We want to add a salt-water-powered, four-wheel-drive toy truck kit with a mock V8 to our science range, for ages 8 and up.
It should show a child how a magnesium-air cell can run a machine, and it should be worth playing with afterwards.

1. Volume is 100,000 a year. Aim for a factory cost of 4.50 euros.
2. The only power is one magnesium-air cell built on the sheets we already buy: magnesium 30 x 17 x 0.5 mm and air cathode 30 x 17 x 0.6 mm. Each has a side tab 6 mm long that reaches 13.4 mm from the sheet's centre line. Such a cell gives 1.5 V open and 1.1 V at 40 mA, about 0.05 W. It needs wetting every 15 minutes or so.
3. At least 60 mm/s on a level floor, and able to climb a 10 degree ramp.
4. Within 145 x 110 x 100 mm in every setting, loose leads not counted. At most 120 g.
5. Clearance under the centre line is set by hand in at least four steps, from 7 mm or less up to at least 20 mm.
6. All four wheels stay down when one stands on a 20 mm block. The child can lock this movement.
7. Eight pistons move as the truck drives, by at least 7 mm. The engine can be changed by hand between a V and a flat layout.
8. A child can stop and reverse it by hand.
9. The pistons, the drive at the wheels and the cell's sheets can be seen.
10. The customer builds it without glue or solder, with one small screwdriver.
11. No cut metal end can be touched on the finished truck. It will be tested to EN 71-1.
12. We are a plastics moulder. Moulds with side slides are dear, so keep them to very few. Our bench can solder leads and press small parts in a jig, and has no time for more.

## Design

**Living on 0.05 W**

The cell decides most of this truck. At 1.1 V and 40 mA I have 44 mW, so the motor must run on very little current. A common iron-cored toy motor takes more than 100 mA before it drives anything. I choose a coreless can, 7 mm across and 16 mm long, wound for 1.5 V. On 1.1 V I count on 6,500 rpm unloaded, 0.08 mN m in steady running and 0.25 mN m stalled.

A 22.8 mm tyre radius needs only a few tens of rpm, so the reduction is large. The gearbox gives 38/8 x 40/12 x 42/10 = 66.5, and a crown gear on each axle gives another 26/10, 173 in all. The wheels turn at 6,500/173 = 37.6 rpm, or 90 mm/s unloaded. I expect about a tenth less on the floor.

For the ramp I take 103 g, or 1.01 N. Its slope force is 1.01 x sin 10° = 0.175 N, which is 4.0 mN m at the tyres. At 65 % efficiency the motor sees 4.0/(173 x 0.65) = 0.036 mN m. Level running costs about 0.025, so the sum is 0.061 against 0.08. But 0.08 would take about 50 mA. 6,500 rpm is 681 rad/s, so at 40 mA the motor gives at most 44/681 = 0.065, and the ramp leaves little over.

Two gearbox stages would save a wheel. Split evenly, each would need about 8.2:1, a 65-tooth wheel on an 8-tooth pinion. At module 0.4 its tips reach 13.3 mm from the drive shaft. With 0.3 mm of room and a 1.2 mm wall the box reaches 14.8 mm down, and the highest setting leaves 34.2 − 14.8 = 19.4 mm, short of 20. Three stages keep the box to 11.8 mm below the shaft, ribs included.

The motor stands upright in a tower over the gearbox, and its pinion drives a crown gear. Both later stages have centres of 10.4 mm, so the crown gear runs loose on the crank's own drive shaft. The step gear's pinion drives two 42-tooth wheels, one for the crank and one for the long drive shaft. The engine therefore turns at 98 rpm with no train of its own.

**Changing height without bending the drive**

Axles that slide up and down would need jointed shafts. Instead each wheel sits on a carrier that swings about the axle, with two 12-tooth gears of module 0.95 inside. Their centres make the arm 12 x 0.95 = 11.4 mm. Five clicks, from plumb to 120 degrees outward, move the chassis by 11.4 x 1.5 = 17.1 mm.

The carriers go on with a bayonet twist at 150 degrees, beyond the last click, so the lugs hold at every setting. Two sprung pawls in each carrier click into the axle drum. The truck's weight on two wheels puts at most 0.51 x 11.4 = 5.8 mN m on a pawl pair. I estimate that they let go at 39 to 90. The cost aim makes one carrier, one rim and one tread serve all four corners.

**Keeping four wheels down**

Springs do not work at this weight. Each wheel carries 0.25 N, so a spring that gives 20 mm would have a rate of 0.013 N/mm, and the truck would have no fixed height. I split the chassis at a waist on the drive shaft's axis instead. The shaft runs straight through, and front and rear twist 20 degrees each way. Over the 76 mm track that is 76 x sin 20° = 26 mm. A pilot journal on the front half takes the weight off the shaft. A split ring on the neck slides back over two lugs and locks the twist.

One pinion lies behind its axle and the other ahead of its own, so the two axle crowns sit on opposite sides of the shaft. Otherwise the axles would turn against each other.

**An engine that folds**

The crank's throw is 4.4 mm, a stroke of 8.8. Its four pins are opposed in turn, so all lie in one plane and the mould parts there without slides. Two rods clip onto each pin. Each piston is two halves closed round its rod.

The two banks swing on the crank's axis, and their end plates carry the eyes. A sprung pin on each front end plate clicks behind a nub of the front plate in V and in flat. In the flat setting the pistons' undersides lie 17.9 mm above the axle line. The front tyres' tops are at 17.1 mm at the third click and 22.8 at the fourth, so flat works only with the three highest front settings. Shorter pistons would avoid this, but they would show less above the bank.

**The cell as the switch**

A switch costs money and adds contact resistance. Drawing the cell out rearward stops the truck, and the child has to do that for wetting anyway. The tray has air slots under the cathode. Fabric 0.6 mm thick lies between the sheets, squeezed to 0.5 by the lid. Phosphor bronze strips, 0.3 x 2 mm and nickel plated, press on the two tabs.

Each strip sits in a round connector with its lead. Swapping the connectors reverses the motor. They draw out forward, where gearbox and tower stand in the way, so the holder tips back 100 degrees on its posts first.

**Materials and moulds**

At 100,000 a year nearly everything is injection moulded. Structure, wheels and engine parts are ABS. Carriers, banks and cell case are clear blue polycarbonate, so that the works show. The neck clips are clear ABS, because polycarbonate would craze under the lasting strain in their eyes. Gearbox gears and axle crowns are acetal, and the treads a thermoplastic elastomer. Walls are about 1.2 mm to hold the mass down. Chassis and rear housing are each two halves moulded sideways. Slides remain in two moulds, the holder base and the tread.

Shafts are steel wire running directly in the plastic. With 98 rpm and forces of a few newtons, ball bearings would add only cost. Pegs are held by small ribs that crush, so a thumb can push them home over the moulding scatter.

The axle crown's small teeth are heavily loaded. With one wheel jammed and the others free, the crown can get the whole stall torque: 0.25 x 173 x 0.65 = 28 mN m, or 4.3 N at its 6.5 mm pitch radius. The bending stress is near 25 MPa, which acetal stands. The same jam puts 28/5.7 x 11.4 = 56 mN m on that carrier, so its pawls may click over and lose the child's setting. That stays open: they must be made stiffer, or their flanks steeper, to let go only above 56.

**Building and opening it**

Our bench solders the leads and presses the axle crowns onto their axles. The customer pushes the other gears onto their shafts, lays shafts, motor and front axle into the far chassis half, rolls the gears into mesh and closes the near half with clips, the waist's lock ring and a fork. Pistons go into the banks, the crank into the rods, then come the end plates. The engine slides onto its shaft and the front plate closes it. The connectors go into the holder, which has the only screw. The rear housing closes round waist and holder. Carriers, axle gears and wheels follow, and the wetted cell last. A wheel comes off by pushing its split pin out from behind. The motor wires are knotted under the tower's roof to take a pull on the leads.

**Check against the brief**

- Cost: not costed. One motor, no switch, no ball bearings and shared corner parts serve it. Parts, moulding and bench time are still to be priced against the 4.50 euros.
- Cell: not shown. It fits the sheets' sizes and slides out for wetting, but the model notches the magnesium by 7.5 x 1.5 mm, clear of the cathode's tab, and steps that tab up 1.1 mm. If the sheets don't come so, tray and contacts must keep the sheets apart and reach both tabs another way, as our bench has no time to cut or bend them.
- Speed and ramp: to be tested. I calculate about 80 mm/s, and 0.061 mN m on the ramp, of at most 0.065 at 40 mA.
- Size: met, 132 x 100 x 89 mm at the worst settings, and about 107 wide with the waist fully twisted.
- Mass: to be tested. My budget is 90 g, and the pieces add up to about 103.
- Clearance: met, five steps from 5.3 to 22.4 mm on the centre line. Beside the wheels the carriers hang 13.5 mm above the floor at the four higher steps and 7.8 at the lowest.
- Twist: met, 26 mm, and it locks.
- Pistons: met, 8.8 mm. V and flat: met, with the limit on the front carriers given above.
- Stop and reverse: met, though reversing means tipping the holder.
- Visible works: met through the clear parts.
- Assembly: one screw and no glue, but not yet met. Knurl aside, a drive pinion's 0.04 mm of interference on its 2 mm shaft gives about 28 MPa x 23 mm² x 0.15 = 97 N, too much for a child's thumb. By similar sums the motor pinion, drive gear, crank gear and crank coupling also need some 50 N or more. These fits must be eased, or our bench must press the parts on. The other thumb forces are to be tested.
- Metal ends: not met. With cell and connectors in place no end can be touched, as the shafts end inside mouldings. But a connector or cell that is drawn out bares the ends of its strip or sheets, and the child draws them out to stop, wet or reverse the truck. Before release, the connector needs a hood round its strip and the cell a roof over its tabs, so that no finger can reach these ends. Between the tabs and the holder's cover there is 2.7 mm, of which the strip takes 1.5. The 1.2 left is one wall, not two with room to slide. Still to be worked out is a higher cover and lid, or a contact that meets the tabs another way, and with either the strip's pressure and the cell's way in under it. The model doesn't have this change. EN 71-1 is to be tested.
- Slides and bench work: met, with slides in two moulds.

Nothing is sealed, so spilled brine can reach the works. The leads loop through open air and can be snagged. Neither is solved yet: the holder needs a drip tray under the cell's air slots, and the leads need clips.

design.py (build123d, millimetres) builds the pieces and their assembly, and ends with product, the parts list, where each made piece names the folder of its shop programs. Its other words: bodies: what moves as one, the first standing still; joins: how the copies of a body hold; joints: a tree, each at 0 in the pose drawn; stops: copies that meet at the end of a range; loops: pins that close a linkage; couples: gears, screws, belts and cables; followers: pushed along until they touch; rolls: how it runs on the floor; cables: drawn only; order: each copy with the way it comes from, and how far; show: about six seconds of the product at work; along: threaded on before the wire is fixed; limbs: a latch, tab or flap that bends as part of its piece; yearly: how many are made in a year; spec: the ratings, loads, sizes and flows of such a product; drives: what moves each axis. Part 1 of 3:

FILE: design.py
"""Salt water fuel cell engine car: a four-wheel-drive kit truck with a mock V8. Its front points to -x;"near" is its left side, -y."""
import functools
import math

from build123d import *


# ---- Mouldings
WALL = 1.2
DRAFT = 1.0
PLAY = 0.2  # running fits
JOURNAL_PLAY = 0.15  # round the gearbox's steel shafts, whose fine teeth bear no more
SLIP = 0.1  # pivots and slides that a hand sets
GRIP = 0.2  # a peg crushes the ribs in its hole: 0.1 to 0.3 within the mouldings' scatter, while the hole's wall stays clear of it
CRUSH_RIB, TENON_RIB = 0.3, 0.7  # widths of those ribs
POST_RIB_L, SEAM_SLOT, KEYWAY = 0.8, 0.6, 0.4  # on a post in two halves: the ribs' length, and the width and depth of the grooves in its seam
SNUG, LIGHT = 0.04, 0.03  # acetal gears on a knurl or hexagon, which takes the torque; the motor's pinion and the crank's coupling
HEX_SLIP = 0.05  # an axle gear slides onto its hexagon, which takes the torque
LEAD_IN, BORE_FLOOR = 0.3, 0.9  # chamfer of a bore's mouth; the floor on which a shaft's end stops
BARB, BARB_ROOM = 0.3, 0.25  # catches, and the room past the wheel pin's square barb
GATE_ROOM, GATE_WELL_D = 0.6, 4.4  # room before the gate of a piece that turns, and the well in the gearbox's wall that gives it to the red gear
PEG_D, PEG_L, REAR_PEG_L = 1.8, 2.4, 3.0  # locating pegs

# ---- Gears: module, teeth, then profile shift, addendum and dedendum in modules
# The teeth are long, so that every contact ratio is still 1.1 or more with all the bearings' play taken up.
MOTOR_PINION = (0.4, 8, 0.4, 0.85, 1.4)
RED_CROWN = (0.4, 38)
RED_PINION = (0.4, 12, 0.3, 1.0, 1.45)
STEP_WHEEL = (0.4, 40, -0.3, 1.25, 1.25)
STEP_PINION = (0.4, 10, 0.4, 0.9, 1.45)
SHAFT_WHEEL = (0.4, 42, -0.4, 1.25, 1.15)
DRIVE_PINION = (0.5, 10, 0.3, 0.95, 1.35)
AXLE_CROWN = (0.5, 26)
HUB_GEAR = (0.95, 12, 0, 0.95, 1.25)
CROWN_DEPTHS, CROWN_TOOTH = (0.65, 1.55), [(-0.6, 0.32, 0.82), (0.1, 0.37, 1.26), (1.3, 0.25, 1.28)]  # in modules: addendum and dedendum; each section's place outside the pitch circle, and its half widths
PRESSURE_ANGLE, BACKLASH = 20, 0.11  # each tooth is thinned by this share of its module
HEX_AF, HEX_BORE = 2.0, 2.5
DRIVE_D, IDLER_D = 2.0, 1.5

# ---- Running gear
TYRE_R, TYRE_HALF, TRACK, BLOCKS = 22.8, 12.0, 76.0, 20
FRONT_AXLE_X, REAR_AXLE_X = -17.5, 46.0
CARRIER_ARM, CARRIER_LEAN = 11.4, 30  # axle to wheel, and its lean outward from plumb
CARRIER_STEPS = (0, 30, 60, 90, 120)  # ride heights: 22.4 down to 5.3 under the gearbox, with the tyres 17.9 or more apart
AXLE_Z = TYRE_R + CARRIER_ARM * math.cos(math.radians(CARRIER_LEAN))
DRUM_R, FLANGE_Y, DRUM_END_T = 8.8, 16.8, 1.8
SPIGOT_D, SPIGOT_L, SPIGOT_WELL = 8.0, 4.5, 0.4
BAYONET_LEAN, BAYONET_W, BAYONET_R, BAYONET_Z = 150, 4.0, 5.1, 3.1  # the carrier goes on at this lean, a step beyond its lowest setting
STOP_KEY_W, STOP_KEY_R, STOP_KEY_H = 2.0, 5.4, 1.0  # ends the carrier's turn at plumb and at the bayonet's lean
PAWL_Y, PAWL_ROOT, PAWL_TIP = (6.5, 7.8), 9.4, -1.0  # a sprung pawl on each side of the carrier
PAWL_LIFT, PAWL_FLANK, PAWL_LAND = 0.45, 40, 0.3  # its tooth
CARRIER_R, CARRIER_FLOOR, CARRIER_RIM, CARRIER_RING_R = 9.3, (2.0, 3.1), 7.8, 8.0
POST_D, POST_TOP, POST_THROAT = 5.55, 16.6, 6.5
PIN_D, PIN_L, PIN_SLIT = 2.8, 8.0, 0.8
HUB_GEAR_Z, HUB_GEAR_W, AXLE_HUB_D = 4.9, 2.7, 4.6  # from the flange
AXLE_L = 2 * (FLANGE_Y + HUB_GEAR_Z + HUB_GEAR_W - BORE_FLOOR)
WINDOW_W, WINDOW_L, WINDOW_PITCH = 2.2, 3.0, 6.2  # three in each tread block
WINDOW_FLARE, WINDOW_DRAFT, GAP_FLARE = 10, 4, 19  # windows and gaps open outward, and each window leans toward the pull of its quarter's slide
SHOULDER_RIB_ANGLE, CLASP_BLOCK = 4.6, 3  # to each side of a block's middle; the block with the clasp
RIM_MOUTH, RIM_LIP = -9.2, 7.5  # the rim's two ends, from the tyre's middle
RIM_SEAT_R, RIM_SEAT_HALF, TREAD_STRETCH, LUG_H = 21.3, 4.7, 0.25, 0.7  # the tread is stretched this much in radius on its seat
HUB_DISC_R = 6.8
BAR_OFFSETS, BAR_T, BAR_FOOT, RIM_MOUTH_R = (3.6, 5.8), 1.2, -12.3, 11.7
WHEEL_TURN = {"front": 14, "rear": -8}  # lean of the rims' cross bars

# ---- Front chassis; origin on the drive shaft, at the gearbox's front face
GEAR_CENTRES = 10.4
IDLER_Z, CRANK_Z = GEAR_CENTRES, 2 * GEAR_CENTRES
BOX_L, BOX_LOW_L, BOX_STEP, BOX_TOP, BOX_HALF, BOX_RIB = 11.8, 8.9, 10.6, 33.8, 11.1, 0.7
TOWER_X, TOWER_R, TOWER_TOP, TOWER_GROOVE = 6.6, 6.7, 55.0, 45.7
MOTOR_D, MOTOR_L, MOTOR_Z, MOTOR_SHAFT_D, MOTOR_SHAFT_L = 7.0, 16.0, 34.0, 0.8, 5.6
ROD_Y, ROD_Z, ROD_D, ROD_TIP, ROD_BARB, ROD_WEB_X = 14.4, 12.2, 3.2, -47.4, 0.4, -0.6
RIB_LAND = [(0, DRUM_R + 0.05), (ROD_Y + 1, DRUM_R + 0.2), (ROD_Y + 1, 7.6), (0, 7.6)]  # under the rod's ribs, (y, z)
BEAM_HALF, BEAM_TOP, BEAM_PEG_Z, BEAM_PEG_D = 3.6, 37.3, 34.7, 3.4
PLATE_X = -43.0  # back of the front plate
NECK_HALF, CLIP_POSTS, CLIP_POST_D, CLIP_T = 4.6, (-3.5, -7.3), 2.6, 2.2
CRANK_BOSS_D, IDLER_BOSS_D, FORK_X, FORK_T = 4.6, 5.5, 12.0, 2.9
WAIST_D, WAIST_X, WAIST_TWIST = 11.4, 18.0, 20
COLLAR_D, COLLAR_X, JOURNAL_D = 9.0, (19.4, 22.2), 6.6
LOCK_X, LOCK_T, LOCK_D, LUG_Y, LUG_D = 9.0, 3.8, 20.8, 7.3, 2.8
STOP_PIP_D, STOP_PIP_TOP = 2.2, 5.4
PILOT_D, PILOT_END = 5.4, 32.2  # the waist's second journal, which keeps the truck's weight off the drive shaft
LOCK_KEY_W, LOCK_KEY_H, LOCK_RIDGE = 2.2, 0.9, 0.3
FRONT_PEGS = [(FRONT_AXLE_X - 8.3, 4.8), (FRONT_AXLE_X - 8.3, -4.8), (-5.0, BEAM_PEG_Z), (-38.0, BEAM_PEG_Z)]
TOWER_PEGS, KNOT_D = [(TOWER_X + way * 4.4, 51.9) for way in (1, -1)], 1.8  # they keep the tower shut over a knot in the motor's wires

# ---- Shafts along x: front end and length
DRIVE_SHAFT_X, DRIVE_SHAFT_L = -11.35, 51.2
CRANK_DRIVE_X, CRANK_DRIVE_L = -1.6, 18.4
IDLER_X, IDLER_L = 0.5, 12.0
GEAR_X, RED_X, DRIVE_PINION_L, CROWN_BACK = 1.4, 4.5, 4.6, 4.6
SHOULDER_X, SHOULDER_D, GEAR_SEAT_X, GEAR_SEAT_D = (3.8, 4.4), 3.2, 1.8, 2.3  # both wheels are pressed up to a collar; the drive gear's seat is wider than the knurl that it passes
PINION_ENDS = (DRIVE_SHAFT_X - BORE_FLOOR, DRIVE_SHAFT_X + DRIVE_SHAFT_L + BORE_FLOOR)
COUPLING_X, COUPLING_D, STUB_AF = -4.8, 5.6, 3.0

# ---- Rear housing; origin in the middle of the rear axle
NOSE_X = WAIST_X - REAR_AXLE_X
NOSE_L, NOSE_HALF, NOSE_TOP, NOSE_BANDS = 9.2, 8.0, 5.6, [(0, 1.2), (2.6, 5.2), (6.6, 7.8)]
NOSE_FACE = [(NOSE_X + 0.1, 0), (NOSE_X, 9)]  # (x, y)
NOSE_POST_X, NOSE_POST_D = -20.2, 2.4
REAR_PEGS = [(-6.8, 6.7), (-6.2, -7.2), (9.2, 2.4)]
TOW_EYE, TOW_EYE_D = (9.9, -4.5), 5.2
STRUT_Y, HOLDER_TILT = (7.4, 9.8), 100  # the holder tips back to let the connectors out
EYE, EYE_PIN_D, CLAW, CLAW_PIN_D = (6.3, 19.4), 3.4, (-0.2, 21.0), 2.4
CLAW_NOSE, CLAW_SLIT = 0.3, (0.9, 5.2)  # a nose on each front pin clicks under the claw's front jaw, which a slit lets spring
EYE_SLOT_LEAN = -30

# ---- Engine; a bank's z runs along its bores, and its +y faces the beam
ENGINE_X, BANK_ANGLE = -21.8, 45
BORE_PITCH, BORE_D, PISTON_D = 7.3, 6.2, 5.8
BORES = [(k - 1.5) * BORE_PITCH for k in range(4)]
THROW, CONROD_L, CONROD_T = 4.4, 11.8, 1.2
CRANKPIN_D, WRIST_D, CRANK_NOSE_D, BIG_END_D, FORK_GAP = 3.4, 1.5, 2.6, 5.6, 3.05
WEB_W, WEB_T, WEB_KNEE, WEB_END = 5.2, 1.85, 3.8, 16.0  # each web is cranked toward its pins, and so stays 0.85 from the skirts that dip past it
CONROD_SHIFT = (CONROD_T + PLAY) / 2  # two rods share a pin
ROD_SLOT = (CONROD_T + 0.3, 2.2)  # its depth, and its top above the wrist pin
SKIRT, CROWN, RING_GROOVES = -2.3, 11.5, (5.8, 7.3)
BANK_HALF_L, BANK_HALF_W, BANK_FOOT, DECK, BANK_TOP = 16.9, 7.0, 11.0, 21.0, 21.8  # the flat setting goes with the three high settings of the front carriers
TENON_W, TENON_L, TENON_H, TENON_Z = 2.8, 1.8, 2.8, 13.2
FRONT_EYE_D, REAR_EYE_D, PIVOT_D, REAR_PIVOT_D, END_PLATE_T = 9.2, 11.2, 5.2, 8.0, 4.1
FRONT_EYE_SEAM, REAR_EYE_SEAM = 2.7, END_PLATE_T / 2  # between the eyes of the two banks
PLATE_HUB_D, PLATE_T, PIVOT_SEAT = 18.0, 2.9, 2.8
ROD_LEDGE = PLATE_X - PLATE_T - 0.05
CLICK, CLICK_D, CLICK_L, CLICK_LAND = (-1.0, 10.3), 1.9, 2.0, 0.4  # a sprung pin on each bank rides over two nubs on the front plate's hub
CLICK_NOSE_R, CLICK_LIFT, CLICK_GAP = 9.2, 0.5, 5.8  # the pin's nose, how far a nub lifts it, and the angle from it to the nub that holds it
CLICK_ROOT, CLICK_T, CLICK_SLIT = 5.8, (1.5, 1.3), 0.9  # its tongue, at the root and at the pin
CLICK_ANGLE = math.degrees(math.atan2(-CLICK[0], CLICK[1]))

# ---- Cell holder, cell and connectors; origin on the screw, level with the connectors
HOLDER_AT = (34.3, 0, 64.3)
HOLDER_FLOOR, HOLDER_SPLIT, HOLDER_RIDGE = -6.9, 4.3, 8.1
HOLDER_ROWS = [(-5.2, 21.8), (17.2, 21.4), (29.7, 19.2)]  # x, half width
SIDE_BOSSES, SIDE_BOSS_Y, SIDE_PEG_D, SIDE_COLLAR_L = (0.0, 17.2), 22.8, 3.2, 2.2
KEEL_WINDOW, KEEL_WINDOW_Y = (6.2, 23.5), 12.2
SCREW_D, SCREW_L, SCREW_SEAT = 2.2, 6.5, -2.1
CELL_X, CELL_HALF, TRAY_FOOT, TRAY_DECK, CELL_SEAM, LID_TOP = (3.9, 37.9), 15.8, -0.9, 1.5, 4.2, 8.1
AIR_SLOTS, DECK_UNDER, LID_ROOF = (21.8, 25.7, 29.6, 33.5), TRAY_DECK - 1.1, LID_TOP - 1.5
HOOK_X, HOOK_Y, HOOK_T, HOOK_BARB, HOOK_FLANK = (24.4, 26.9), 11.7, 1.1, 0.4, 55  # the lid's two catches
CELL_LEAD_IN, RAIL_END = 1.5, 21.0
CELL_CATCH_X, CELL_CATCH_W, CELL_CATCH_LIFT, CELL_CATCH_FLANK, RAIL_TOP = 7.6, 2.2, 0.3, 30, 2.6  # a finger in each side rail clicks into the tray
SHEET_X, SHEET_L, SHEET_W, TAB_L, TAB_Y = 5.4, 30.0, 17.0, 6.0, 13.4
CATHODE_T, FABRIC_T, FABRIC_GAP, ANODE_T = 0.6, 0.6, 0.5, 0.5  # the lid squeezes the fabric by a sixth, to its gap
STACK_TOP = TRAY_DECK + CATHODE_T + FABRIC_GAP + ANODE_T
TRAY_LIP = STACK_TOP - 0.3
HOLD_DOWN_Y, HOLD_DOWN_END, HOLD_DOWN_RAMP = (14.6, 15.5), 11.0, 30  # two ribs under the cover keep that lip below the contacts' tips as the cell goes in
PLUG_X, PLUG_Y, PLUG_D, PLUG_L, PLUG_WALL = -17.5, 10.6, 11.4, 21.0, 1.1
CAP_PEG_X, CAP_PEG_Y, CAP_PEG_D, LEAD_SLOT_W, LEAD_SLOT_L = 2.2, 3.0, 1.6, 1.5, 7.0
KEY_W, KEY_L = 3.0, 2.7
PLUG_CATCH_X, PLUG_CATCH_ROOT, PLUG_CATCH_W, PLUG_CATCH_SLIT = -1.1, 3.8, 2.8, 0.9  # a tooth on a tongue of the holder's floor clicks into each connector
PLUG_TOOTH, PLUG_TOOTH_W, PLUG_TOOTH_FLANKS = 0.4, 1.6, (30, 35)  # going in, and holding
LEAD_GRIP, WIRE_SLOT = 1.0, 0.7  # slots that pinch the 1.2 leads, and pass the motor's 0.6 wires
STRIP_T, STRIP_W, STRIP_R, STRIP_Z = 0.3, 2.0, 0.6, 3.75  # contact
CONTACT_X, CONTACT_LEG, CONTACT_NOSE_X, CONTACT_SLOPE, CONTACT_TIP = 13.7, 5.0, 25.2, 35, 2.4
CONTACT_FREE, RIB_FALL = 7, 0.45  # the knee is bent so many degrees further than it sits: 0.8 N on the tab
SOLDER_HOLE_D, SOLDER_HOLE_Z = 0.8, 1.2  # above the contact's foot
RIB_HALF, NOTCH_TOP = STRIP_W / 2 + 0.15, STRIP_Z + STRIP_T + 0.4

SUBTRACT, INTERSECT = Mode.SUBTRACT, Mode.INTERSECT


# ==== Sketches and features that the pieces share

def sin(degrees):
    return math.sin(math.radians(degrees))


def cos(degrees):
    return math.cos(math.radians(degrees))


def tan(degrees):
    return math.tan(math.radians(degrees))


def across(axis, at=0.0):
    """The sketch plane square to an axis. Its coordinates are (y, z), (x, z) or (x, y)."""
    return {"x": Plane.YZ.offset(at), "y": Plane.XZ.offset(-at), "z": Plane.XY.offset(at)}[axis]


def outline(points):
    """A polygon; a third number rounds that corner."""
    corners = [p[:2] for p in points]
    clockwise = sum(a[0] * b[1] - a[1] * b[0] for a, b in zip(corners, corners[1:] + corners[:1])) < 0
    with BuildSketch() as sketch:
        Polygon(*(corners[::-1] if clockwise else corners), align=None)
        for u, v, radius in (p for p in points if len(p) == 3):
            fillet(sketch.vertices().sort_by_distance((u, v, 0))[0], radius)
    return sketch.sketch


def mirrored(points, flip=0):
    """A whole outline from its half: the first or the second coordinate changes sign."""
    return outline(points + [tuple(-c if k == flip else c for k, c in enumerate(p)) for p in points[::-1]])


def oblong(u0, u1, v0, v1, radius=0):
    return outline([(u, v, radius) if radius else (u, v) for u, v in ((u0, v0), (u1, v0), (u1, v1), (u0, v1))])


def discs(d, *centres):
    with BuildSketch() as sketch:
        with Locations(*(centres or [(0, 0)])):
            Circle(d / 2)
    return sketch.sketch


def hexagon(across_flats):
    with BuildSketch() as sketch:
        RegularPolygon(across_flats / 2, 6, major_radius=False)
    return sketch.sketch


def socket(d, *centres):
    """Holes for round pegs, with four ribs that give way before the wall is overstrained."""
    with BuildSketch() as hole:
        Circle((d + SLIP) / 2)
        with PolarLocations(d / 2, 4):
            Rectangle(d / 2, CRUSH_RIB, mode=SUBTRACT)
        Circle((d - GRIP) / 2)
    with BuildSketch() as sketch:
        with Locations(*(centres or [(0, 0)])):
            add(hole.sketch)
    return sketch.sketch


def keyways(d, play=0.0):
    """The two grooves in the seam of a post in two halves, along the first axis; less some play, the keys that lie in them."""
    with BuildSketch() as sketch:
        with GridLocations(d, 0, 2, 1):
            Rectangle(2 * KEYWAY - play, SEAM_SLOT - play)
    return sketch.sketch


def ridge(land, height, flank):
    """A detent's tooth or notch: its land lies on the first axis, and it widens along the second."""
    return mirrored([(land / 2, 0), (land / 2 + height / tan(flank), height)])


def pad(axis, sketch, start, end, taper=0.0, mode=Mode.ADD):
    """Extrudes a sketch along an axis from start to end, narrowing by the taper."""
    way = math.copysign(1, end - start) * (-1 if axis == "y" else 1)
    with BuildPart() as feature:
        extrude(sketch, amount=abs(end - start), dir=(0, 0, way))
        if taper:
            for solid in feature.solids():
                add(solid, mode=SUBTRACT)
                add(solid.draft([f for f in solid.faces() if abs(f.normal_at().Z) < 0.01], Plane.XY, taper * way))
    add(across(axis, start) * feature.part, mode=mode)


def cut(axis, sketch, start, end, taper=0.0):
    pad(axis, sketch, start, end, taper, SUBTRACT)


def post_hole(d, height, centre=(0, 0), keyed=True):
    """A hole along z that holds the two halves of a post together: two short ribs crush on each half, at some 20 N each. Keys in the seam clock it."""
    ribbed = Rot(0, 0, 45) * socket(d)
    cut("z", Pos(*centre) * (ribbed - keyways(d, SLIP) if keyed else ribbed), 0, POST_RIB_L)
    cut("z", discs(d + SLIP, centre), POST_RIB_L, height)


def turn(axis, centre, profile, mode=Mode.ADD):
    """Revolves (radius, place along the axis) points about a line through centre; an open profile closes on that line."""
    points = profile if profile[0] == profile[-1] else [(0, profile[0][1]), *profile, (0, profile[-1][1])]
    points = [(p[0], -p[1] if axis == "y" else p[1], *p[2:]) for p, before in zip(points, points[-1:] + points) if p != before]
    with BuildPart() as feature:
        revolve(Plane.XZ * outline(points), Axis.Z)
    add(across(axis) * Pos(*centre) * feature.part, mode=mode)


def bore(axis, centre, profile):
    turn(axis, centre, profile, SUBTRACT)


def peg(axis, centre, d, start, end):
    """A round peg with a lead-in at its end."""
    lead = math.copysign(0.3, end - start)
    turn(axis, centre, [(d / 2, start), (d / 2, end - lead), (d / 2 - 0.3, end)])


def shaft_seat(mouth, end, size, hexagonal=False):
    """A bore on the z axis for a round or hexagon shaft, with a lead-in at its mouth."""
    cut("z", hexagon(size) if hexagonal else discs(size), mouth, end)
    wide = size / 2 + LEAD_IN
    bore("z", (0, 0), [(wide, mouth), (wide - 0.4, mouth + math.copysign(0.4, end - mouth))])


def teeth(module, count, shift, addendum, dedendum):
    """An involute spur gear with a tooth on the first axis; below the base circle its flanks are radial."""
    base = module * count / 2 * cos(PRESSURE_ANGLE)
    root, tip = module * (count / 2 + shift - dedendum), module * (count / 2 + shift + addendum)
    foot = max(base, root)

    def flank(radius, tooth, side):
        involute = lambda a: math.tan(a) - a
        pressure = math.radians(PRESSURE_ANGLE)
        half = (math.pi / 2 + 2 * shift * math.tan(pressure) - BACKLASH) / count + involute(pressure) - involute(math.acos(min(1, base / radius)))
        angle = 2 * math.pi * tooth / count + side * half
        return radius * math.cos(angle), radius * math.sin(angle)

    start = foot if foot - root > 0.15 else root  # a short radial flank is merged into the curve
    edges = []
    for k in range(count):
        for side in (-1, 1):
            edges.append(Edge.make_three_point_arc(*(flank(r, k, side) for r in (start, (foot + tip) / 2, tip))))
            if start > root:
                edges.append(Edge.make_line(flank(root, k, side), flank(start, k, side)))
        edges += [Edge.make_line(flank(tip, k, -1), flank(tip, k, 1)), Edge.make_line(flank(root, k, 1), flank(root, k + 1, -1))]
    face = Face(Wire(edges))
    return Sketch([face if face.normal_at().Z > 0 else -face])


def pitch_radius(module, count, *profile):
    return module * count / 2


def crown(module, count, back):
    """A crown wheel's rim and teeth: they point to -z, with the pitch plane on z = 0 and one tooth on +x."""
    tip, root = (module * depth for depth in CROWN_DEPTHS)
    inner, outer = module * (count / 2 + CROWN_TOOTH[0][0]) - 0.2, module * (count / 2 + CROWN_TOOTH[-1][0]) + 0.05
    with BuildPart() as tooth:
        loft([across("x", module * (count / 2 + out)) * mirrored([(module * narrow, -tip), (module * wide, root + 0.1)]) for out, narrow, wide in CROWN_TOOTH], ruled=True)
    with BuildPart() as rim:
        turn("z", (0, 0), [(inner, root), (outer, root), (outer, back), (inner, back), (inner, root)])
        with PolarLocations(0, count):
            add(tooth.part)
    return rim.part


def leaning(x, outward, lean):
    """A place on a drum's end, whose -v points where the carrier does at that lean."""
    return Pos(x, 0) * Rot(0, 0, outward * lean)


def bayonet(x, outward, grow, inner):
    """The outline of the spigot's two lugs, from the radius inner outward."""
    band = oblong(-BAYONET_W / 2 - grow, BAYONET_W / 2 + grow, -DRUM_R, DRUM_R)
    return leaning(x, outward, BAYONET_LEAN) * ((discs(2 * (BAYONET_R + grow)) - discs(2 * inner)) & band)


def axle_drum(x, outward):
    """Half an axle's drum, with the carrier's spigot, the two lugs that keep it on, the key that stops it and the notches that set its angle."""
    tip, r = FLANGE_Y + SPIGOT_L, SPIGOT_D / 2
    turn("y", (x, 0), [(DRUM_R, 0), (DRUM_R - 0.2, FLANGE_Y), (r, FLANGE_Y), (r - 0.05, tip - LEAD_IN), (r - 0.05 - LEAD_IN, tip)])
    pad("y", bayonet(x, outward, 0, r - 0.6), FLANGE_Y + BAYONET_Z, tip)
    pad("y", leaning(x, outward, BAYONET_LEAN / 2) * oblong(-STOP_KEY_W / 2, STOP_KEY_W / 2, r - 0.5, STOP_KEY_R), FLANGE_Y, FLANGE_Y + STOP_KEY_H)
    with BuildPart(mode=Mode.PRIVATE) as notch:
        pad("z", Pos(0, FLANGE_Y - PAWL_LIFT - 0.05) * ridge(PAWL_LAND - 0.1, PAWL_LIFT + 0.1, PAWL_FLANK), -PAWL_Y[1] - 0.15, 0.15 - PAWL_Y[0])
    add([Pos(x, 0, 0) * Rot(0, -outward * (step + quarter), 0) * notch.part for step in CARRIER_STEPS for quarter in (90, -90)], mode=SUBTRACT)


def axle_room(x, outward):
    """The room of the crown wheel, round the boss that takes its thrust and carries the axle; the well for the axle gear's hub, and a window under each lug."""
    inside, end, thrust, well = DRUM_R - WALL, FLANGE_Y - DRUM_END_T, CROWN_BACK + 2.1, (AXLE_HUB_D + 2 * PLAY) / 2
    bore("y", (x, 0), [(inside, 0), (inside - 0.2, end), (2.43, end), (2.33, thrust), (HEX_BORE / 2 + 0.07, thrust), (HEX_BORE / 2 - 0.05, FLANGE_Y + SPIGOT_WELL),
                       (well - 0.05, FLANGE_Y + SPIGOT_WELL), (well, FLANGE_Y + SPIGOT_L)])
    cut("y", bayonet(x, outward, 0.15, SPIGOT_D / 2 - 0.2), end - 0.1, FLANGE_Y + BAYONET_Z, DRAFT * 0.6)


def locating_pegs(places, near, length, depth):
    """The far half has the pegs, and the near half their holes."""
    for place in places:
        if near:
            cut("y", socket(PEG_D, place), 0, length)
            bore("y", place, [(PEG_D / 2 - 0.15, length), (PEG_D / 2 - 0.25, depth)])
        else:
            peg("y", place, PEG_D, 0, 0.2 - length)


# ==== Front chassis

def gearbox(grow, inset, step, inward=False):
    """Half the gearbox as a solid: its section grown by grow, its ends moved in by inset, its ledge at step."""
    half, top, deep = BOX_HALF + grow, BOX_TOP + grow, BOX_HALF + 1
    side = outline([(inset, -15), (BOX_LOW_L - inset, -15), (BOX_LOW_L - inset, step), (BOX_L - inset, step), (BOX_L - inset, 38), (inset, 38)])
    with BuildPart() as box:
        with BuildSketch(across("x", -1)):
            with BuildLine():
                Polyline((half, 0), (half, top - 1.2), (half - 1, top - 0.2), (0, top), (0, -half))
                RadiusArc((0, -half), (half, 0), -half)
            make_face()
        extrude(amount=BOX_L + 2)
        pad("y", side, *((deep, 0) if inward else (0, deep)), DRAFT, INTERSECT)
    return box.part


def brace(width):
    """The bent strut from the axle drum up to the side rod, seen from the side."""
    path = [(FRONT_AXLE_X - DRUM_R + 0.9, 0), (-30.5, 0), (-40.3, 5.6), (-40.3, ROD_Z - 0.8)]
    with BuildSketch() as sketch:
        with BuildLine():
            FilletPolyline(*path, radius=2.2)
            offset(amount=width / 2, side=Side.BOTH, kind=Kind.ARC)
        make_face()
        add(oblong(path[0][0], 0, -5, 5), mode=SUBTRACT)
        add(oblong(-50, 0, path[-1][1], 20), mode=SUBTRACT)
    return sketch.sketch


@functools.cache
def front_skin():
    """The far half of the front chassis before it is hollowed."""
    with BuildPart() as band:
        add(gearbox(BOX_RIB + 0.2, 1.1, BOX_STEP + 1.1, inward=True))
        add(gearbox(0, -0.5, BOX_STEP - 0.5), mode=SUBTRACT)
    with BuildPart() as rod_boss:
        pad("y", outline([(0.5, ROD_Z - 2.3), (6.4, ROD_Z - 2.3, 2.2), (6.4, ROD_Z + 2.3, 2.2), (0.5, ROD_Z + 2.3)]), BOX_HALF - 0.5, ROD_Y + 2.3, DRAFT)
        fillet([e for e in rod_boss.edges().group_by(Axis.Y)[-1] if e.center().X > 1], 1.8)
    with BuildPart() as rod_flange:  # the gearbox's front rib runs round the boss
        pad("x", outline([(BOX_HALF, ROD_Z - 3), (ROD_Y + 2.8, ROD_Z - 2.8, 2.6), (ROD_Y + 2.8, ROD_Z + 2.8, 2.6), (BOX_HALF, ROD_Z + 3)]), 0, 2)
        pad("y", oblong(0.25, 1.4, 0, 20), BOX_HALF, ROD_Y + 2.9, DRAFT * 0.6, INTERSECT)
    with BuildPart() as rod_ribs:
        pad("x", outline([(6.5, 7.6), (ROD_Y + 0.9, 7.6), (ROD_Y + 0.9, ROD_Z - 0.6), (ROD_Y - 1.0, ROD_Z - 0.6)]), FRONT_AXLE_X - 4, FRONT_AXLE_X + 4)
        for x in (-1.5, 1.5):
            cut("y", oblong(FRONT_AXLE_X + x - 1, FRONT_AXLE_X + x + 1, 0, 20), 6.5, ROD_Y + 0.9, DRAFT * 0.6)
        pad("y", oblong(FRONT_AXLE_X - 3.6, FRONT_AXLE_X + 3.6, 0, 20), ROD_Y + 0.9, 6.5, DRAFT * 0.6, INTERSECT)
    with BuildPart() as rib_land:
        pad("x", outline(RIB_LAND), FRONT_AXLE_X - 4, FRONT_AXLE_X + 4)
        pad("y", oblong(FRONT_AXLE_X - 3.8, FRONT_AXLE_X + 3.8, 0, 20), 0, ROD_Y + 1, DRAFT * 0.6, INTERSECT)
    with BuildPart() as rod_web:  # runs across the gearbox's face to the rod
        pad("z", outline([(ROD_WEB_X + 0.2, 0), (ROD_WEB_X, ROD_Y), (0.6, ROD_Y), (0.6, 0)]), 0, 20)
        pad("y", oblong(-3, 3, ROD_Z - 1.9, ROD_Z + 1.9), 0, ROD_Y, DRAFT, INTERSECT)
    with BuildPart() as skin:
        add(gearbox(BOX_RIB, 0, BOX_STEP))
        add(band.part, mode=SUBTRACT)
        # motor tower
        turn("z", (TOWER_X, 0), [(TOWER_R - 0.9, BOX_TOP - 1.6), (TOWER_R, BOX_TOP - 1.2), (TOWER_R, TOWER_GROOVE - 0.4), (TOWER_R - 0.3, TOWER_GROOVE), (TOWER_R, TOWER_GROOVE + 0.4),
                                 (TOWER_R, TOWER_TOP - 1.5), (TOWER_R - 1.3, TOWER_TOP - 0.15), (0, TOWER_TOP)])
        peg("x", (0, TOWER_GROOVE - 2.4), 1.3, TOWER_X, TOWER_X + TOWER_R + 1)
        # top beam, whose V underside lies between the banks
        keel = CRANK_Z + BANK_HALF_W / sin(BANK_ANGLE) + 0.1
        pad("x", outline([(0, keel), (BEAM_HALF, keel + BEAM_HALF), (BEAM_HALF, BEAM_TOP - 0.1), (0, BEAM_TOP)]), PLATE_X, 1.4)
        peg("x", (0, BEAM_PEG_Z), BEAM_PEG_D, PLATE_X, PLATE_X - 4.4)
        cut("x", oblong(0, SEAM_SLOT / 2, BEAM_PEG_Z - 2, BEAM_PEG_Z + 2), PLATE_X - 4.4, PLATE_X - 3.6)
        # neck, clip posts and axle drum
        pad("x", outline([(0, -NECK_HALF), (NECK_HALF - 0.8, -NECK_HALF + 0.06), (NECK_HALF, -NECK_HALF + 0.9), (NECK_HALF, NECK_HALF - 0.9), (NECK_HALF - 0.8, NECK_HALF - 0.06), (0, NECK_HALF)]), FRONT_AXLE_X, 0.6)
        turn("x", (NECK_HALF - 0.6, 0), [(1.4, -5.0), (2.0, -4.4), (2.0, 0.6)])
        for x in CLIP_POSTS:
            for way in (1, -1):
                peg("z", (x, 0), CLIP_POST_D, 0, way * (NECK_HALF + CLIP_T))
                cut("z", Pos(x, 0) * keyways(CLIP_POST_D), way * NECK_HALF, way * (NECK_HALF + CLIP_T))
        axle_drum(FRONT_AXLE_X, -1)
        pad("y", discs(4.0, *FRONT_PEGS[:2]), 0, 5, DRAFT)
        # side rod, on its boss, three ribs and the brace
        add([rod_boss.part, rod_flange.part])
        # it springs inward until its head, which stands off centre, clicks out before the front plate
        turn("x", (ROD_Y, ROD_Z), [(0.8, ROD_LEDGE - 0.9), (ROD_D / 2, ROD_LEDGE + 0.1), (ROD_D / 2, 2)])
        turn("x", (ROD_Y + ROD_BARB, ROD_Z), [(0.7, ROD_TIP), (ROD_D / 2 - 0.02, ROD_LEDGE - 0.3), (ROD_D / 2 - 0.02, ROD_LEDGE)])
        add([rib_land.part, rod_ribs.part, rod_web.part])
        pad("y", brace(3.4), ROD_Y - 1.1, ROD_Y + 1.1)
        for way in (1, -1):
            cut("y", brace(1.3) & oblong(-45, FRONT_AXLE_X - DRUM_R - 0.6, -5, ROD_Z - 2.2), ROD_Y + way * 1.1, ROD_Y + way * 0.55)
        # the banks' rear pivot and thrust face
        thrust, r = ENGINE_X + BANK_HALF_L + END_PLATE_T + SLIP, REAR_PIVOT_D / 2
        turn("x", (0, CRANK_Z), [(COUPLING_D / 2, COUPLING_X + 0.1), (r - LEAD_IN, COUPLING_X + 0.15), (r, COUPLING_X + 0.15 + LEAD_IN), (r, thrust), (6.3, thrust + 0.05), (6.3, 0.6)])
        # bearing bosses, and the waist's neck with its collar, pilot, stop pips and the lock's key
        turn("x", (0, CRANK_Z), [(CRANK_BOSS_D / 2, BOX_L - 0.6), (CRANK_BOSS_D / 2, 19.0), (1.9, 19.4)])
        turn("x", (0, IDLER_Z), [(1.8, IDLER_X - 1.0), (2.0, 0.6), (IDLER_BOSS_D / 2, 0.6), (IDLER_BOSS_D / 2, 15.9), (1.7, 17.0)])
        pad("y", oblong(BOX_LOW_L - 0.5, 15.0, WAIST_D / 2 - 0.5, IDLER_Z), 0, 1.1)
        turn("x", (0, 0), [(WAIST_D / 2, BOX_LOW_L - 0.6), (WAIST_D / 2, WAIST_X - 0.6), (WAIST_D / 2 - 0.3, WAIST_X - 0.3), (JOURNAL_D / 2, WAIST_X - PLAY), (JOURNAL_D / 2, COLLAR_X[0]),
                           (COLLAR_D / 2, COLLAR_X[0]), (COLLAR_D / 2, COLLAR_X[1] - 0.1), (PILOT_D / 2, COLLAR_X[1]), (PILOT_D / 2, PILOT_END - 0.05), (0, PILOT_END)])
        pad("z", discs(STOP_PIP_D, (sum(COLLAR_X) / 2, 0)), -STOP_PIP_TOP, STOP_PIP_TOP)
        pad("y", oblong(BOX_LOW_L - 0.5, WAIST_X - 0.8, -WAIST_D / 2 - LOCK_KEY_H, 0.5 - WAIST_D / 2), 0, LOCK_KEY_W / 2)
        split(bisect_by=Plane.XZ, keep=Keep.BOTTOM)
    return skin.part


def front_half(near):
    seat, bay, shaft = (MOTOR_D + SLIP) / 2, TOWER_R - WALL, (DRIVE_D + JOURNAL_PLAY) / 2
    motor_top, pinion_end = MOTOR_Z + MOTOR_L + 0.1, PINION_ENDS[0] + DRIVE_PINION_L + PLAY
    with BuildPart() as tower_room:
        turn("z", (TOWER_X, 0), [(2.5, BOX_TOP - 2), (2.5, MOTOR_Z), (seat, MOTOR_Z), (seat, MOTOR_Z + 1.3), (bay, MOTOR_Z + 1.4), (bay, TOWER_GROOVE - 0.7), (seat, TOWER_GROOVE - 0.6),
                                 (seat, TOWER_GROOVE + 0.6), (bay, TOWER_GROOVE + 0.7), (bay, TOWER_TOP - 2), (bay - 0.7, TOWER_TOP - 1.5), (0, TOWER_TOP - 1.4)])
        for way in (1, -1):  # the pegs' bosses hold the motor down; ribs along the seam grip it without wedging the halves apart
            cut("y", oblong(TOWER_X + way * 2.6, TOWER_X + way * 8, motor_top - 0.1, TOWER_TOP), TOWER_R, -0.1, DRAFT * 0.6)
            for z in (MOTOR_Z + 0.65, TOWER_GROOVE):
                cut("y", oblong(TOWER_X + way * (MOTOR_D - GRIP) / 2, TOWER_X + way * 4, z - CRUSH_RIB / 2, z + CRUSH_RIB / 2), -2, 2)
    with BuildPart() as lock_ridge:  # the lock clicks over it from one setting to the other
        free, locked = LOCK_X + LOCK_T, WAIST_X - LOCK_T
        turn("x", (LOCK_RIDGE, 0), [(WAIST_D / 2 - LOCK_RIDGE, free), (WAIST_D / 2 - 0.01, (free + locked) / 2), (WAIST_D / 2 - LOCK_RIDGE, locked)])
        split(bisect_by=Plane.XZ, keep=Keep.BOTTOM)
    with BuildPart() as half:
        add([front_skin()] if near else [front_skin(), lock_ridge.part])
        # rooms of the gears, the motor and the shafts
        add(gearbox(-WALL, WALL, IDLER_Z + 1.8), mode=SUBTRACT)
        add(tower_room.part, mode=SUBTRACT)
        cut("z", discs(2.6, (TOWER_X, 0)), TOWER_TOP - 0.4, TOWER_TOP)
        cut("z", oblong(TOWER_X - 0.9, TOWER_X + 0.9, -WIRE_SLOT / 2, WIRE_SLOT / 2), TOWER_TOP - 2, TOWER_TOP)
        axle_room(FRONT_AXLE_X, -1)
        bore("x", (0, 0), [(3.5, FRONT_AXLE_X + 4), (3.5, pinion_end - 0.05), (shaft, pinion_end), (shaft, pinion_end + WALL), (3.4, pinion_end + WALL + 0.1), (3.4, -0.1), (shaft, 0), (shaft, BOX_LOW_L),
                           (WAIST_D / 2 - WALL, BOX_LOW_L + 0.1), (WAIST_D / 2 - WALL, WAIST_X - 1.6), (shaft + 0.2, WAIST_X - 1.5), (shaft + 0.2, PILOT_END + 1)])
        cut("x", discs(COUPLING_D + JOURNAL_PLAY, (0, CRANK_Z)), COUPLING_X, GEAR_X)
        cut("x", discs(2 * shaft, (0, CRANK_Z)), GEAR_X, CRANK_DRIVE_X + CRANK_DRIVE_L + SLIP)
        cut("x", discs(GATE_WELL_D, (0, CRANK_Z)), RED_X, BOX_L - WALL + GATE_ROOM)
        cut("x", discs(IDLER_D + 0.04, (0, IDLER_Z)), IDLER_X - 0.1, IDLER_X + IDLER_L + 0.1)
        cut("y", oblong(FRONT_PEGS[3][0] + 2.4, FRONT_PEGS[2][0] - 2.4, BEAM_PEG_Z - 0.5, BEAM_TOP - WALL), 0, BEAM_HALF - 1.4)
        bore("y", (3.6, ROD_Z), [(1.25, BOX_HALF - WALL - 0.5), (1.1, ROD_Y + 0.6)])
        locating_pegs(FRONT_PEGS + TOWER_PEGS, near, PEG_L, PEG_L + 0.1)
        if near:
            mirror(about=Plane.XZ, mode=Mode.REPLACE)
        else:
            for x in (TOWER_X - 1.9, TOWER_X + 1.9):  # air slots beside the motor
                cut("y", oblong(x - 0.6, x + 0.6, MOTOR_Z + 2, TOWER_GROOVE - 1.2), 3, TOWER_R + 1)
    return half.part


def make_near_chassis():
    return front_half(near=True)


def make_far_chassis():
    return front_half(near=False)


def make_neck_clip():
    """Goes over two pairs of half posts and holds the chassis shut."""
    reach = (CLIP_POSTS[0] - CLIP_POSTS[1]) / 2
    with BuildPart() as clip:
        with BuildSketch():
            RectangleRounded(2 * reach + 4.9, 5.4, 1.2)
            with GridLocations(reach * 1.5, 0, 3, 1):
                Rectangle(1.4, 7.2)
        extrude(amount=CLIP_T)
        for x in (reach, -reach):
            post_hole(CLIP_POST_D, CLIP_T, (x, 0))
    return clip.part


def make_fork():
    """Its eye holds the halves of the crank's boss together; its legs stand astride the idler's boss."""
    foot = BOX_STEP + 0.2 - CRANK_Z
    with BuildPart() as fork:
        with BuildSketch():
            Circle(3.9)
            add(mirrored([(2.6, -2), (4.9, -4.6), (4.9, foot + 0.6), (4.3, foot)]))
            add(discs(IDLER_BOSS_D + 0.1, (0, -GEAR_CENTRES)), mode=SUBTRACT)
        extrude(amount=FORK_T)
        post_hole(CRANK_BOSS_D, FORK_T, keyed=False)
        cut("z", mirrored([(1.6, -4.0), (3.6, -5.4), (3.6, -6.4)]), FORK_T, WALL)
    return fork.part


def make_waist_lock():
    """A split ring, keyed to the neck. Slid back, its notches take the rear housing's lugs and lock the waist."""
    with BuildPart() as ring:
        with BuildSketch():
            Circle(LOCK_D / 2)
            RectangleRounded(34.4, 8.8, 1)
            add(mirrored([(1.2, 0), (1.2, 6.9), (2.9, 8.2), (3.3, 12)]), mode=SUBTRACT)
        extrude(amount=LOCK_T)
        cut("z", discs(WAIST_D + SLIP) + oblong(-LOCK_KEY_W / 2 - SLIP, LOCK_KEY_W / 2 + SLIP, -WAIST_D / 2 - LOCK_KEY_H - SLIP, 0), 0, LOCK_T)
        for side in (1, -1):
            cut("z", outline([(0, -1.5), (side * (LUG_Y + 1.6), -1.5, 1.4), (side * (LUG_Y + 1.6), 1.5, 1.4), (0, 1.5)]), 0, LOCK_T)
            for face, floor in ((0, WALL), (LOCK_T, LOCK_T - WALL)):  # finger grooves in the ears, and pockets round the ring
                for y in (-1.9, 1.9):
                    cut("z", oblong(side * 11.2, side * 18, y - 1, y + 1), face, floor)
                for angle in (42, -35, -70):
                    cut("z", Rot(0, 0, 90 - side * (90 - angle)) * oblong(7.2, 9.1, -1.7, 1.7, 0.4), face, floor)
    return ring.part


def make_front_plate():
    """The three-armed plate on the ends of beam and rods; z points forward. Its spigot carries the banks and the crank's nose."""
    rod_drop, beam_rise = CRANK_Z - ROD_Z, BEAM_PEG_Z - CRANK_Z
    arm, slant = math.hypot(ROD_Y, rod_drop), math.degrees(math.atan2(rod_drop, ROD_Y))
    arms = [Rot(0, 0, -slant), Rot(0, 0, 180 + slant)]
    with BuildPart() as plate:
        with BuildSketch():
            Circle(PLATE_HUB_D / 2)
            add(oblong(-3.8, 3.8, 0, beam_rise + 3.2, 1.2))
            for place in arms:
                add(place * outline([(0, -3.1), (arm + 3.1, -3.1, 3), (arm + 3.1, 3.1, 3), (0, 3.1)]))
            for angle in (BANK_ANGLE + CLICK_ANGLE + CLICK_GAP, 90 + CLICK_ANGLE - CLICK_GAP):  # nubs that hold each bank in V and flat
                for side in (1, -1):
                    add(Rot(0, 0, 180 + side * angle) * Pos(0, -CLICK_NOSE_R - CLICK_LIFT) * ridge(CLICK_LAND, 1.1, 45))
        extrude(amount=PLATE_T)
        turn("z", (0, 0), [(6.5, PLATE_T), (6.1, PLATE_T + 0.7)])
        for angle in (90, -slant, 180 + slant):
            cut("z", Rot(0, 0, angle) * oblong(2.4, 5.6, -0.5, 0.5), PLATE_T + 0.7, PLATE_T + 0.2)
        for place in arms:
            for start in (PLATE_HUB_D / 2, PLATE_HUB_D / 2 + 2, PLATE_HUB_D / 2 + 4):
                cut("z", place * oblong(start - 0.3, start + 0.8, -2, 2), PLATE_T, WALL)
        cut("z", oblong(-2.6, 2.6, PLATE_HUB_D / 2 - 0.6, beam_rise - 2.9), PLATE_T, WALL)
        for side in (1, -1):  # each rod lies at the outer end of its slot, under its head
            half = (ROD_D + SLIP) / 2
            cut("z", oblong(side * (ROD_Y - ROD_BARB - half), side * (ROD_Y + half), -rod_drop - half, half - rod_drop, half - 0.05), 0, PLATE_T)
        post_hole(BEAM_PEG_D, PLATE_T, (0, beam_rise), keyed=False)
        # cored back and spigot
        cut("z", discs(PLATE_HUB_D - 2 * WALL), 0, PLATE_T - WALL)
        turn("z", (0, 0), [(PIVOT_D / 2 + 0.1, PLATE_T - WALL), (PIVOT_D / 2, 0), (PIVOT_D / 2, -PIVOT_SEAT), (PIVOT_D / 2 - 0.2, -END_PLATE_T - 0.4)])
        bore("z", (0, 0), [((CRANK_NOSE_D + PLAY) / 2, -END_PLATE_T - 0.4), ((CRANK_NOSE_D + PLAY) / 2, -1.6), (1.1, 1)])
    return plate.part


# ==== Rear housing

def at_claw():
    """A place on the claw's pin, whose u points away from the eye and whose -v is the way the pin leaves."""
    return Pos(*CLAW) * Rot(0, 0, math.degrees(math.atan2(CLAW[1] - EYE[1], CLAW[0] - EYE[0])))


def claw_pin(grow=0.0):
    """The section of the holder's front pin, with its nose."""
    r, nose = CLAW_PIN_D / 2 + grow, (CLAW_PIN_D + SLIP) / 2 + CLAW_NOSE + grow
    return discs(2 * r) + mirrored([(0, 0.1), (r * cos(45), r * sin(45)), (nose, r / cos(45) - nose)], flip=1)


def strut():
    """The post that carries the cell holder, seen from the side: an eye behind and a claw in front."""
    half, (slit, depth) = (CLAW_PIN_D + SLIP) / 2, CLAW_SLIT
    with BuildSketch() as sketch:
        add(outline([(-6.2, 5.6), (CLAW[0] - 2.4, CLAW[1]), (EYE[0] + 1, EYE[1] - 0.6), (8.7, 11), (7.6, 2.4)]))
        add(discs(CLAW_PIN_D + 3.0, CLAW))
        add(discs(EYE_PIN_D + 2.4, EYE))
        add(discs(EYE_PIN_D + SLIP, EYE), mode=SUBTRACT)
        add(at_claw() * claw_pin(SLIP / 2), mode=SUBTRACT)
        add(at_claw() * outline([(half, 0), (half, -0.9), (2.0, -2.9), (-2.6, -2.9), (-half - 0.1, -0.8), (-half, 0)]), mode=SUBTRACT)
        add(at_claw() * oblong(0.6 - slit, 0.6, 0, depth, slit / 2 - 0.05), mode=SUBTRACT)
    return sketch.sketch


@functools.cache
def rear_skin():
    """The far half of the rear housing before it is hollowed."""
    def nose(grow):
        return mirrored([(0, NOSE_TOP + grow), (NOSE_HALF + grow, NOSE_TOP + grow - 0.15, 3.4 + grow)], flip=1)

    port = (-15.4, 0)
    with BuildPart() as banded:
        pad("x", nose(-0.4), NOSE_X, NOSE_X + NOSE_L)
        for start, end in NOSE_BANDS:
            pad("x", nose(0), NOSE_X + start, NOSE_X + end)
        pad("x", nose(0) & oblong(0, 2.3, -9, 9), NOSE_X, NOSE_X + NOSE_L)
        pad("z", outline([*NOSE_FACE, (NOSE_X + NOSE_L - 0.1, 9), (NOSE_X + NOSE_L, 0)]), -9, 9, 0, INTERSECT)
    with BuildPart() as skin:
        axle_drum(0, 1)
        pad("y", discs(4.0, *REAR_PEGS), 0, 12, DRAFT)
        pad("y", discs(TOW_EYE_D, TOW_EYE), 0, 1.4)
        cut("y", discs(2.4, TOW_EYE), 0, 1.4)
        # neck with its mock port and rails
        pad("x", outline([(0, -4.7), (4.2, -4.6), (5.2, -3.6), (5.2, 3.6), (4.2, 4.6), (0, 4.7)]), NOSE_X + NOSE_L - 1, -5)
        pad("y", oblong(port[0] - 3.3, port[0] + 3.3, -3.3, 3.3), 5, 6.6, 5)
        turn("y", port, [(2.65, 6.6), (2.6, 8.6), (2.2, 9)])
        cut("y", discs(3.3, port), 9, 6.1)
        pad("y", outline([(-18.2, 4.2), (-18.2, 5.5), (-11.6, 5.5), (-10.4, 4.2)]), 0, 1.2)
        pad("y", outline([(-18.2, 3.3), (-18.2, 4.4), (-11.6, 4.4), (-10.6, 3.3)]), 3.5, 5.7)
        # nose with three bands, the clips' posts and the locking lug
        add(banded.part)
        for way in (1, -1):
            peg("z", (NOSE_POST_X, 0), NOSE_POST_D, 0, way * (NOSE_TOP + CLIP_T))
            cut("z", Pos(NOSE_POST_X, 0) * keyways(NOSE_POST_D), way * NOSE_TOP, way * (NOSE_TOP + CLIP_T))
        peg("x", (LUG_Y, 0), LUG_D, NOSE_X + 1.4, NOSE_X - 3.4)
        # post with its bent groove and louvres
        pad("y", strut(), *STRUT_Y)
        cut("y", outline([(-2.2, 9.2), (0.2, 14.2), (3.4, 14.2), (4.8, 16.4), (5.2, 16.2), (3.7, 13.7), (0.5, 13.7), (-1.7, 9.1)]), STRUT_Y[1], STRUT_Y[1] - 0.3)
        for z in (10.2, 12.1):
            cut("y", oblong(z * 0.3 - 1.9, z * 0.3 + 2.2, z - 0.5, z + 0.5, 0.4), STRUT_Y[1], STRUT_Y[1] - 0.6)
        split(bisect_by=Plane.XZ, keep=Keep.BOTTOM)
    return skin.part

def rear_half(near):
    shaft, collar = (DRIVE_D + JOURNAL_PLAY) / 2, [x - REAR_AXLE_X for x in COLLAR_X]
    pinion_end = PINION_ENDS[1] - DRIVE_PINION_L - 2 * PLAY - REAR_AXLE_X
    stop, pilot = STOP_PIP_TOP * sin(WAIST_TWIST) + STOP_PIP_D / 2 * cos(WAIST_TWIST), PILOT_END - REAR_AXLE_X
    with BuildPart() as half:
        add(rear_skin())
        axle_room(0, 1)
        # waist bearing and the shaft's way
        bore("x", (0, 0), [((JOURNAL_D + PLAY) / 2, NOSE_X - 1), ((JOURNAL_D + PLAY) / 2, collar[0] - PLAY), ((COLLAR_D + PLAY) / 2, collar[0] - PLAY), ((COLLAR_D + PLAY) / 2, collar[1] + 0.1),
                           (3.4, collar[1] + PLAY), (3.4, pilot - 1.9), ((PILOT_D + PLAY) / 2, pilot - 1.8), ((PILOT_D + PLAY) / 2, pilot - 0.2), (3.4, pilot - 0.1), (3.4, pinion_end - WALL - 0.1), (shaft, pinion_end - WALL),
                           (shaft, pinion_end), (3.5, pinion_end + 0.1), (3.5, -4)])
        cut("y", oblong(collar[0], collar[1], -7, 7), 0, stop)  # the windows' ends stop the twist
        cut("y", oblong(collar[1] + WALL + 0.3, NOSE_X + NOSE_L - WALL, -3.2, 3.2, 1), 0, NOSE_HALF - 1.8, DRAFT)
        locating_pegs(REAR_PEGS, near, REAR_PEG_L, 12)
        if near:
            mirror(about=Plane.XZ, mode=Mode.REPLACE)
    return half.part


def make_near_rear_housing():
    return rear_half(near=True)


def make_far_rear_housing():
    return rear_half(near=False)


def make_waist_clip():
    """Its eye holds the halves of the nose together, and its tail covers the stop window."""
    tail = NOSE_X - NOSE_POST_X + 0.2
    with BuildPart() as clip:
        pad("z", oblong(tail, -1, -2.2, 2.2, 0.4), 0, 1.7)
        turn("z", (0, 0), [(2.3, 0), (2.3, CLIP_T - 0.4), (1.9, CLIP_T)])
        post_hole(NOSE_POST_D, CLIP_T)
        cut("z", oblong(tail + 1.1, -3.4, -1.1, 1.1), 0, CLIP_T)
    return clip.part


# ==== Gear train; each wheel's axis is its z

def make_motor():
    with BuildPart() as motor:
        turn("z", (0, 0), [(1.4, -0.6), (1.4, 0), (MOTOR_D / 2, 0, 0.4), (MOTOR_D / 2, MOTOR_L)])
        cut("z", discs(MOTOR_SHAFT_D + 0.06), -0.6, MOTOR_L - 3)
    return motor.part


def make_motor_shaft():
    with BuildPart() as shaft:
        peg("z", (0, 0), MOTOR_SHAFT_D, MOTOR_L - 3.1, -MOTOR_SHAFT_L)
    return shaft.part


def make_motor_pinion():
    with BuildPart() as pinion:
        extrude(teeth(*MOTOR_PINION), amount=3.6)
        pad("z", discs(4.3), 3.6, 4.7)
        shaft_seat(4.7, BORE_FLOOR, MOTOR_SHAFT_D - LIGHT)
    return pinion.part


def make_red_gear():
    """Crown wheel and pinion in one; it runs loose on the round end of the crank's drive shaft. The edge of its hub takes the thrust, round the gate's well."""
    pitch_plane, back = TOWER_X + pitch_radius(*MOTOR_PINION) - RED_X, BOX_L - WALL - 0.4 - RED_X
    with BuildPart() as gear:
        with Locations((0, 0, pitch_plane)):
            add(crown(*RED_CROWN, back - pitch_plane))
        pad("z", discs(2 * pitch_radius(*RED_CROWN)), back - 1, back)
        extrude(teeth(*RED_PINION), amount=back - 1)
        pad("z", discs(GATE_WELL_D + WALL), back, back + 0.3)
        shaft_seat(0, back + 0.3, DRIVE_D + JOURNAL_PLAY)
    return gear.part


def make_step_gear():
    wheel = RED_X + 0.1 - GEAR_X
    with BuildPart() as gear:
        extrude(teeth(*STEP_PINION), amount=wheel)
        pad("z", teeth(*STEP_WHEEL), wheel, wheel + 1.3)
        pad("z", discs(3.6), wheel + 1.3, BOX_LOW_L - WALL - GATE_ROOM - GEAR_X)
        shaft_seat(0, BOX_LOW_L, IDLER_D + JOURNAL_PLAY)
    return gear.part


def shaft_wheel(size, hexagonal, face_d):
    """Its front face takes the shaft's thrust on the gearbox's wall, and its rear one stops on the shaft's collar."""
    hub = SHOULDER_X[0] - GEAR_X
    with BuildPart() as gear:
        pad("z", teeth(*SHAFT_WHEEL), 0.6, hub - 0.4)
        pad("z", discs(4.6), 0, hub)
        pad("z", discs(face_d), 0, 0.6)
        shaft_seat(hub, 0, size - SNUG, hexagonal)
    return gear.part


def make_crank_gear():
    """The coupling's edge stops on its front face, round a well for the coupling's gate."""
    with BuildPart() as gear:
        add(shaft_wheel(HEX_AF, True, COUPLING_D + 1.6))
        cut("z", discs(COUPLING_D - 2 * LEAD_IN), 0, GATE_ROOM - SLIP)
    return gear.part


def make_drive_gear():
    return shaft_wheel(GEAR_SEAT_D, False, 4.6)


def make_drive_pinion():
    with BuildPart() as pinion:
        extrude(teeth(*DRIVE_PINION), amount=DRIVE_PINION_L)
        shaft_seat(DRIVE_PINION_L, BORE_FLOOR, DRIVE_D - SNUG)
    return pinion.part


def make_axle_crown():
    """z = 0 is the truck's middle plane. The maker presses it onto its axle in a jig, and bags the two as one part."""
    pitch_plane, back = pitch_radius(*DRIVE_PINION), CROWN_BACK
    with BuildPart() as gear:
        with Locations((0, 0, pitch_plane)):
            add(crown(*AXLE_CROWN, back - pitch_plane))
        pad("z", discs(2 * pitch_radius(*AXLE_CROWN)), back - 1.1, back)
        pad("z", discs(4.6), 1.5, back + 2)
        shaft_seat(1.5, back + 2, HEX_AF - SNUG, hexagonal=True)
    return gear.part


def make_axle_gear():
    """Its long hub reaches into the spigot. A thumb pushes it home: it stops on the axle's end, which a short rib on each flat grips."""
    mouth, floor = SPIGOT_WELL + PLAY - HUB_GEAR_Z, HUB_GEAR_W - BORE_FLOOR
    ribs = floor - POST_RIB_L - LEAD_IN
    with BuildSketch() as ribbed:
        add(hexagon(HEX_AF + HEX_SLIP))
        with PolarLocations(HEX_AF / 2, 6, 30):
            Rectangle(GRIP, CRUSH_RIB, mode=SUBTRACT)
    with BuildPart() as gear:
        extrude(teeth(*HUB_GEAR), amount=HUB_GEAR_W)
        turn("z", (0, 0), [(AXLE_HUB_D / 2 - 0.05 - LEAD_IN, mouth), (AXLE_HUB_D / 2 - 0.05, mouth + LEAD_IN), (AXLE_HUB_D / 2, 0)])
        bore("z", (0, 0), [(AXLE_HUB_D / 2, 0), (3.5, 0), (3.4, 1.5), (2.4, 1.5), (AXLE_HUB_D / 2, 0)])
        shaft_seat(mouth, ribs, HEX_AF + HEX_SLIP, hexagonal=True)
        cut("z", ribbed.sketch, ribs, floor)
        bore("z", (0, 0), [(HEX_AF / 2, ribs), (HEX_AF / 2 - GRIP, ribs + 2 * LEAD_IN)])
        cut("z", discs(1.2), 0, HUB_GEAR_W)
    return gear.part


def wire(section, length):
    with BuildPart() as bar:
        extrude(section, amount=length)
    return bar.part


def make_axle():
    return wire(hexagon(HEX_AF), AXLE_L)


def shaft_profile(x, length, seat_x, seat_d):
    """A headed shaft that starts at x, from its front end: a gear's seat from seat_x, the collar, and the round end."""
    r, (front, rear) = DRIVE_D / 2, (at - x for at in SHOULDER_X)
    nose = [(r - 0.2, 0), (r, 0.2), (r, seat_x - x - 0.4), (seat_d / 2, seat_x - x)] if seat_x > x else [(seat_d / 2, 0)]
    return [*nose, (seat_d / 2, front), (SHOULDER_D / 2, front), (SHOULDER_D / 2, rear), (r, rear), (r, length - 0.2), (r - 0.2, length)]


def make_crank_drive_shaft():
    """A hexagon for the coupling and the crank gear; behind the collar it is round, for the red gear and the rear bearing."""
    with BuildPart() as shaft:
        turn("z", (0, 0), shaft_profile(CRANK_DRIVE_X, CRANK_DRIVE_L, CRANK_DRIVE_X, HEX_AF - 0.2))
        extrude(hexagon(HEX_AF), amount=SHOULDER_X[0] - CRANK_DRIVE_X)
    return shaft.part


def make_drive_shaft():
    """Knurled under the gear and both pinions."""
    with BuildPart() as shaft:
        turn("z", (0, 0), shaft_profile(DRIVE_SHAFT_X, DRIVE_SHAFT_L, GEAR_SEAT_X, GEAR_SEAT_D))
    return shaft.part


def make_idler_shaft():
    return wire(discs(IDLER_D), IDLER_L)


# ==== Carriers and wheels; z points outward along the axle

def carrier_outline(radius):
    with BuildSketch() as sketch:
        SlotCenterPoint((CARRIER_ARM / 2, 0), (0, 0), 2 * radius)
    return sketch.sketch
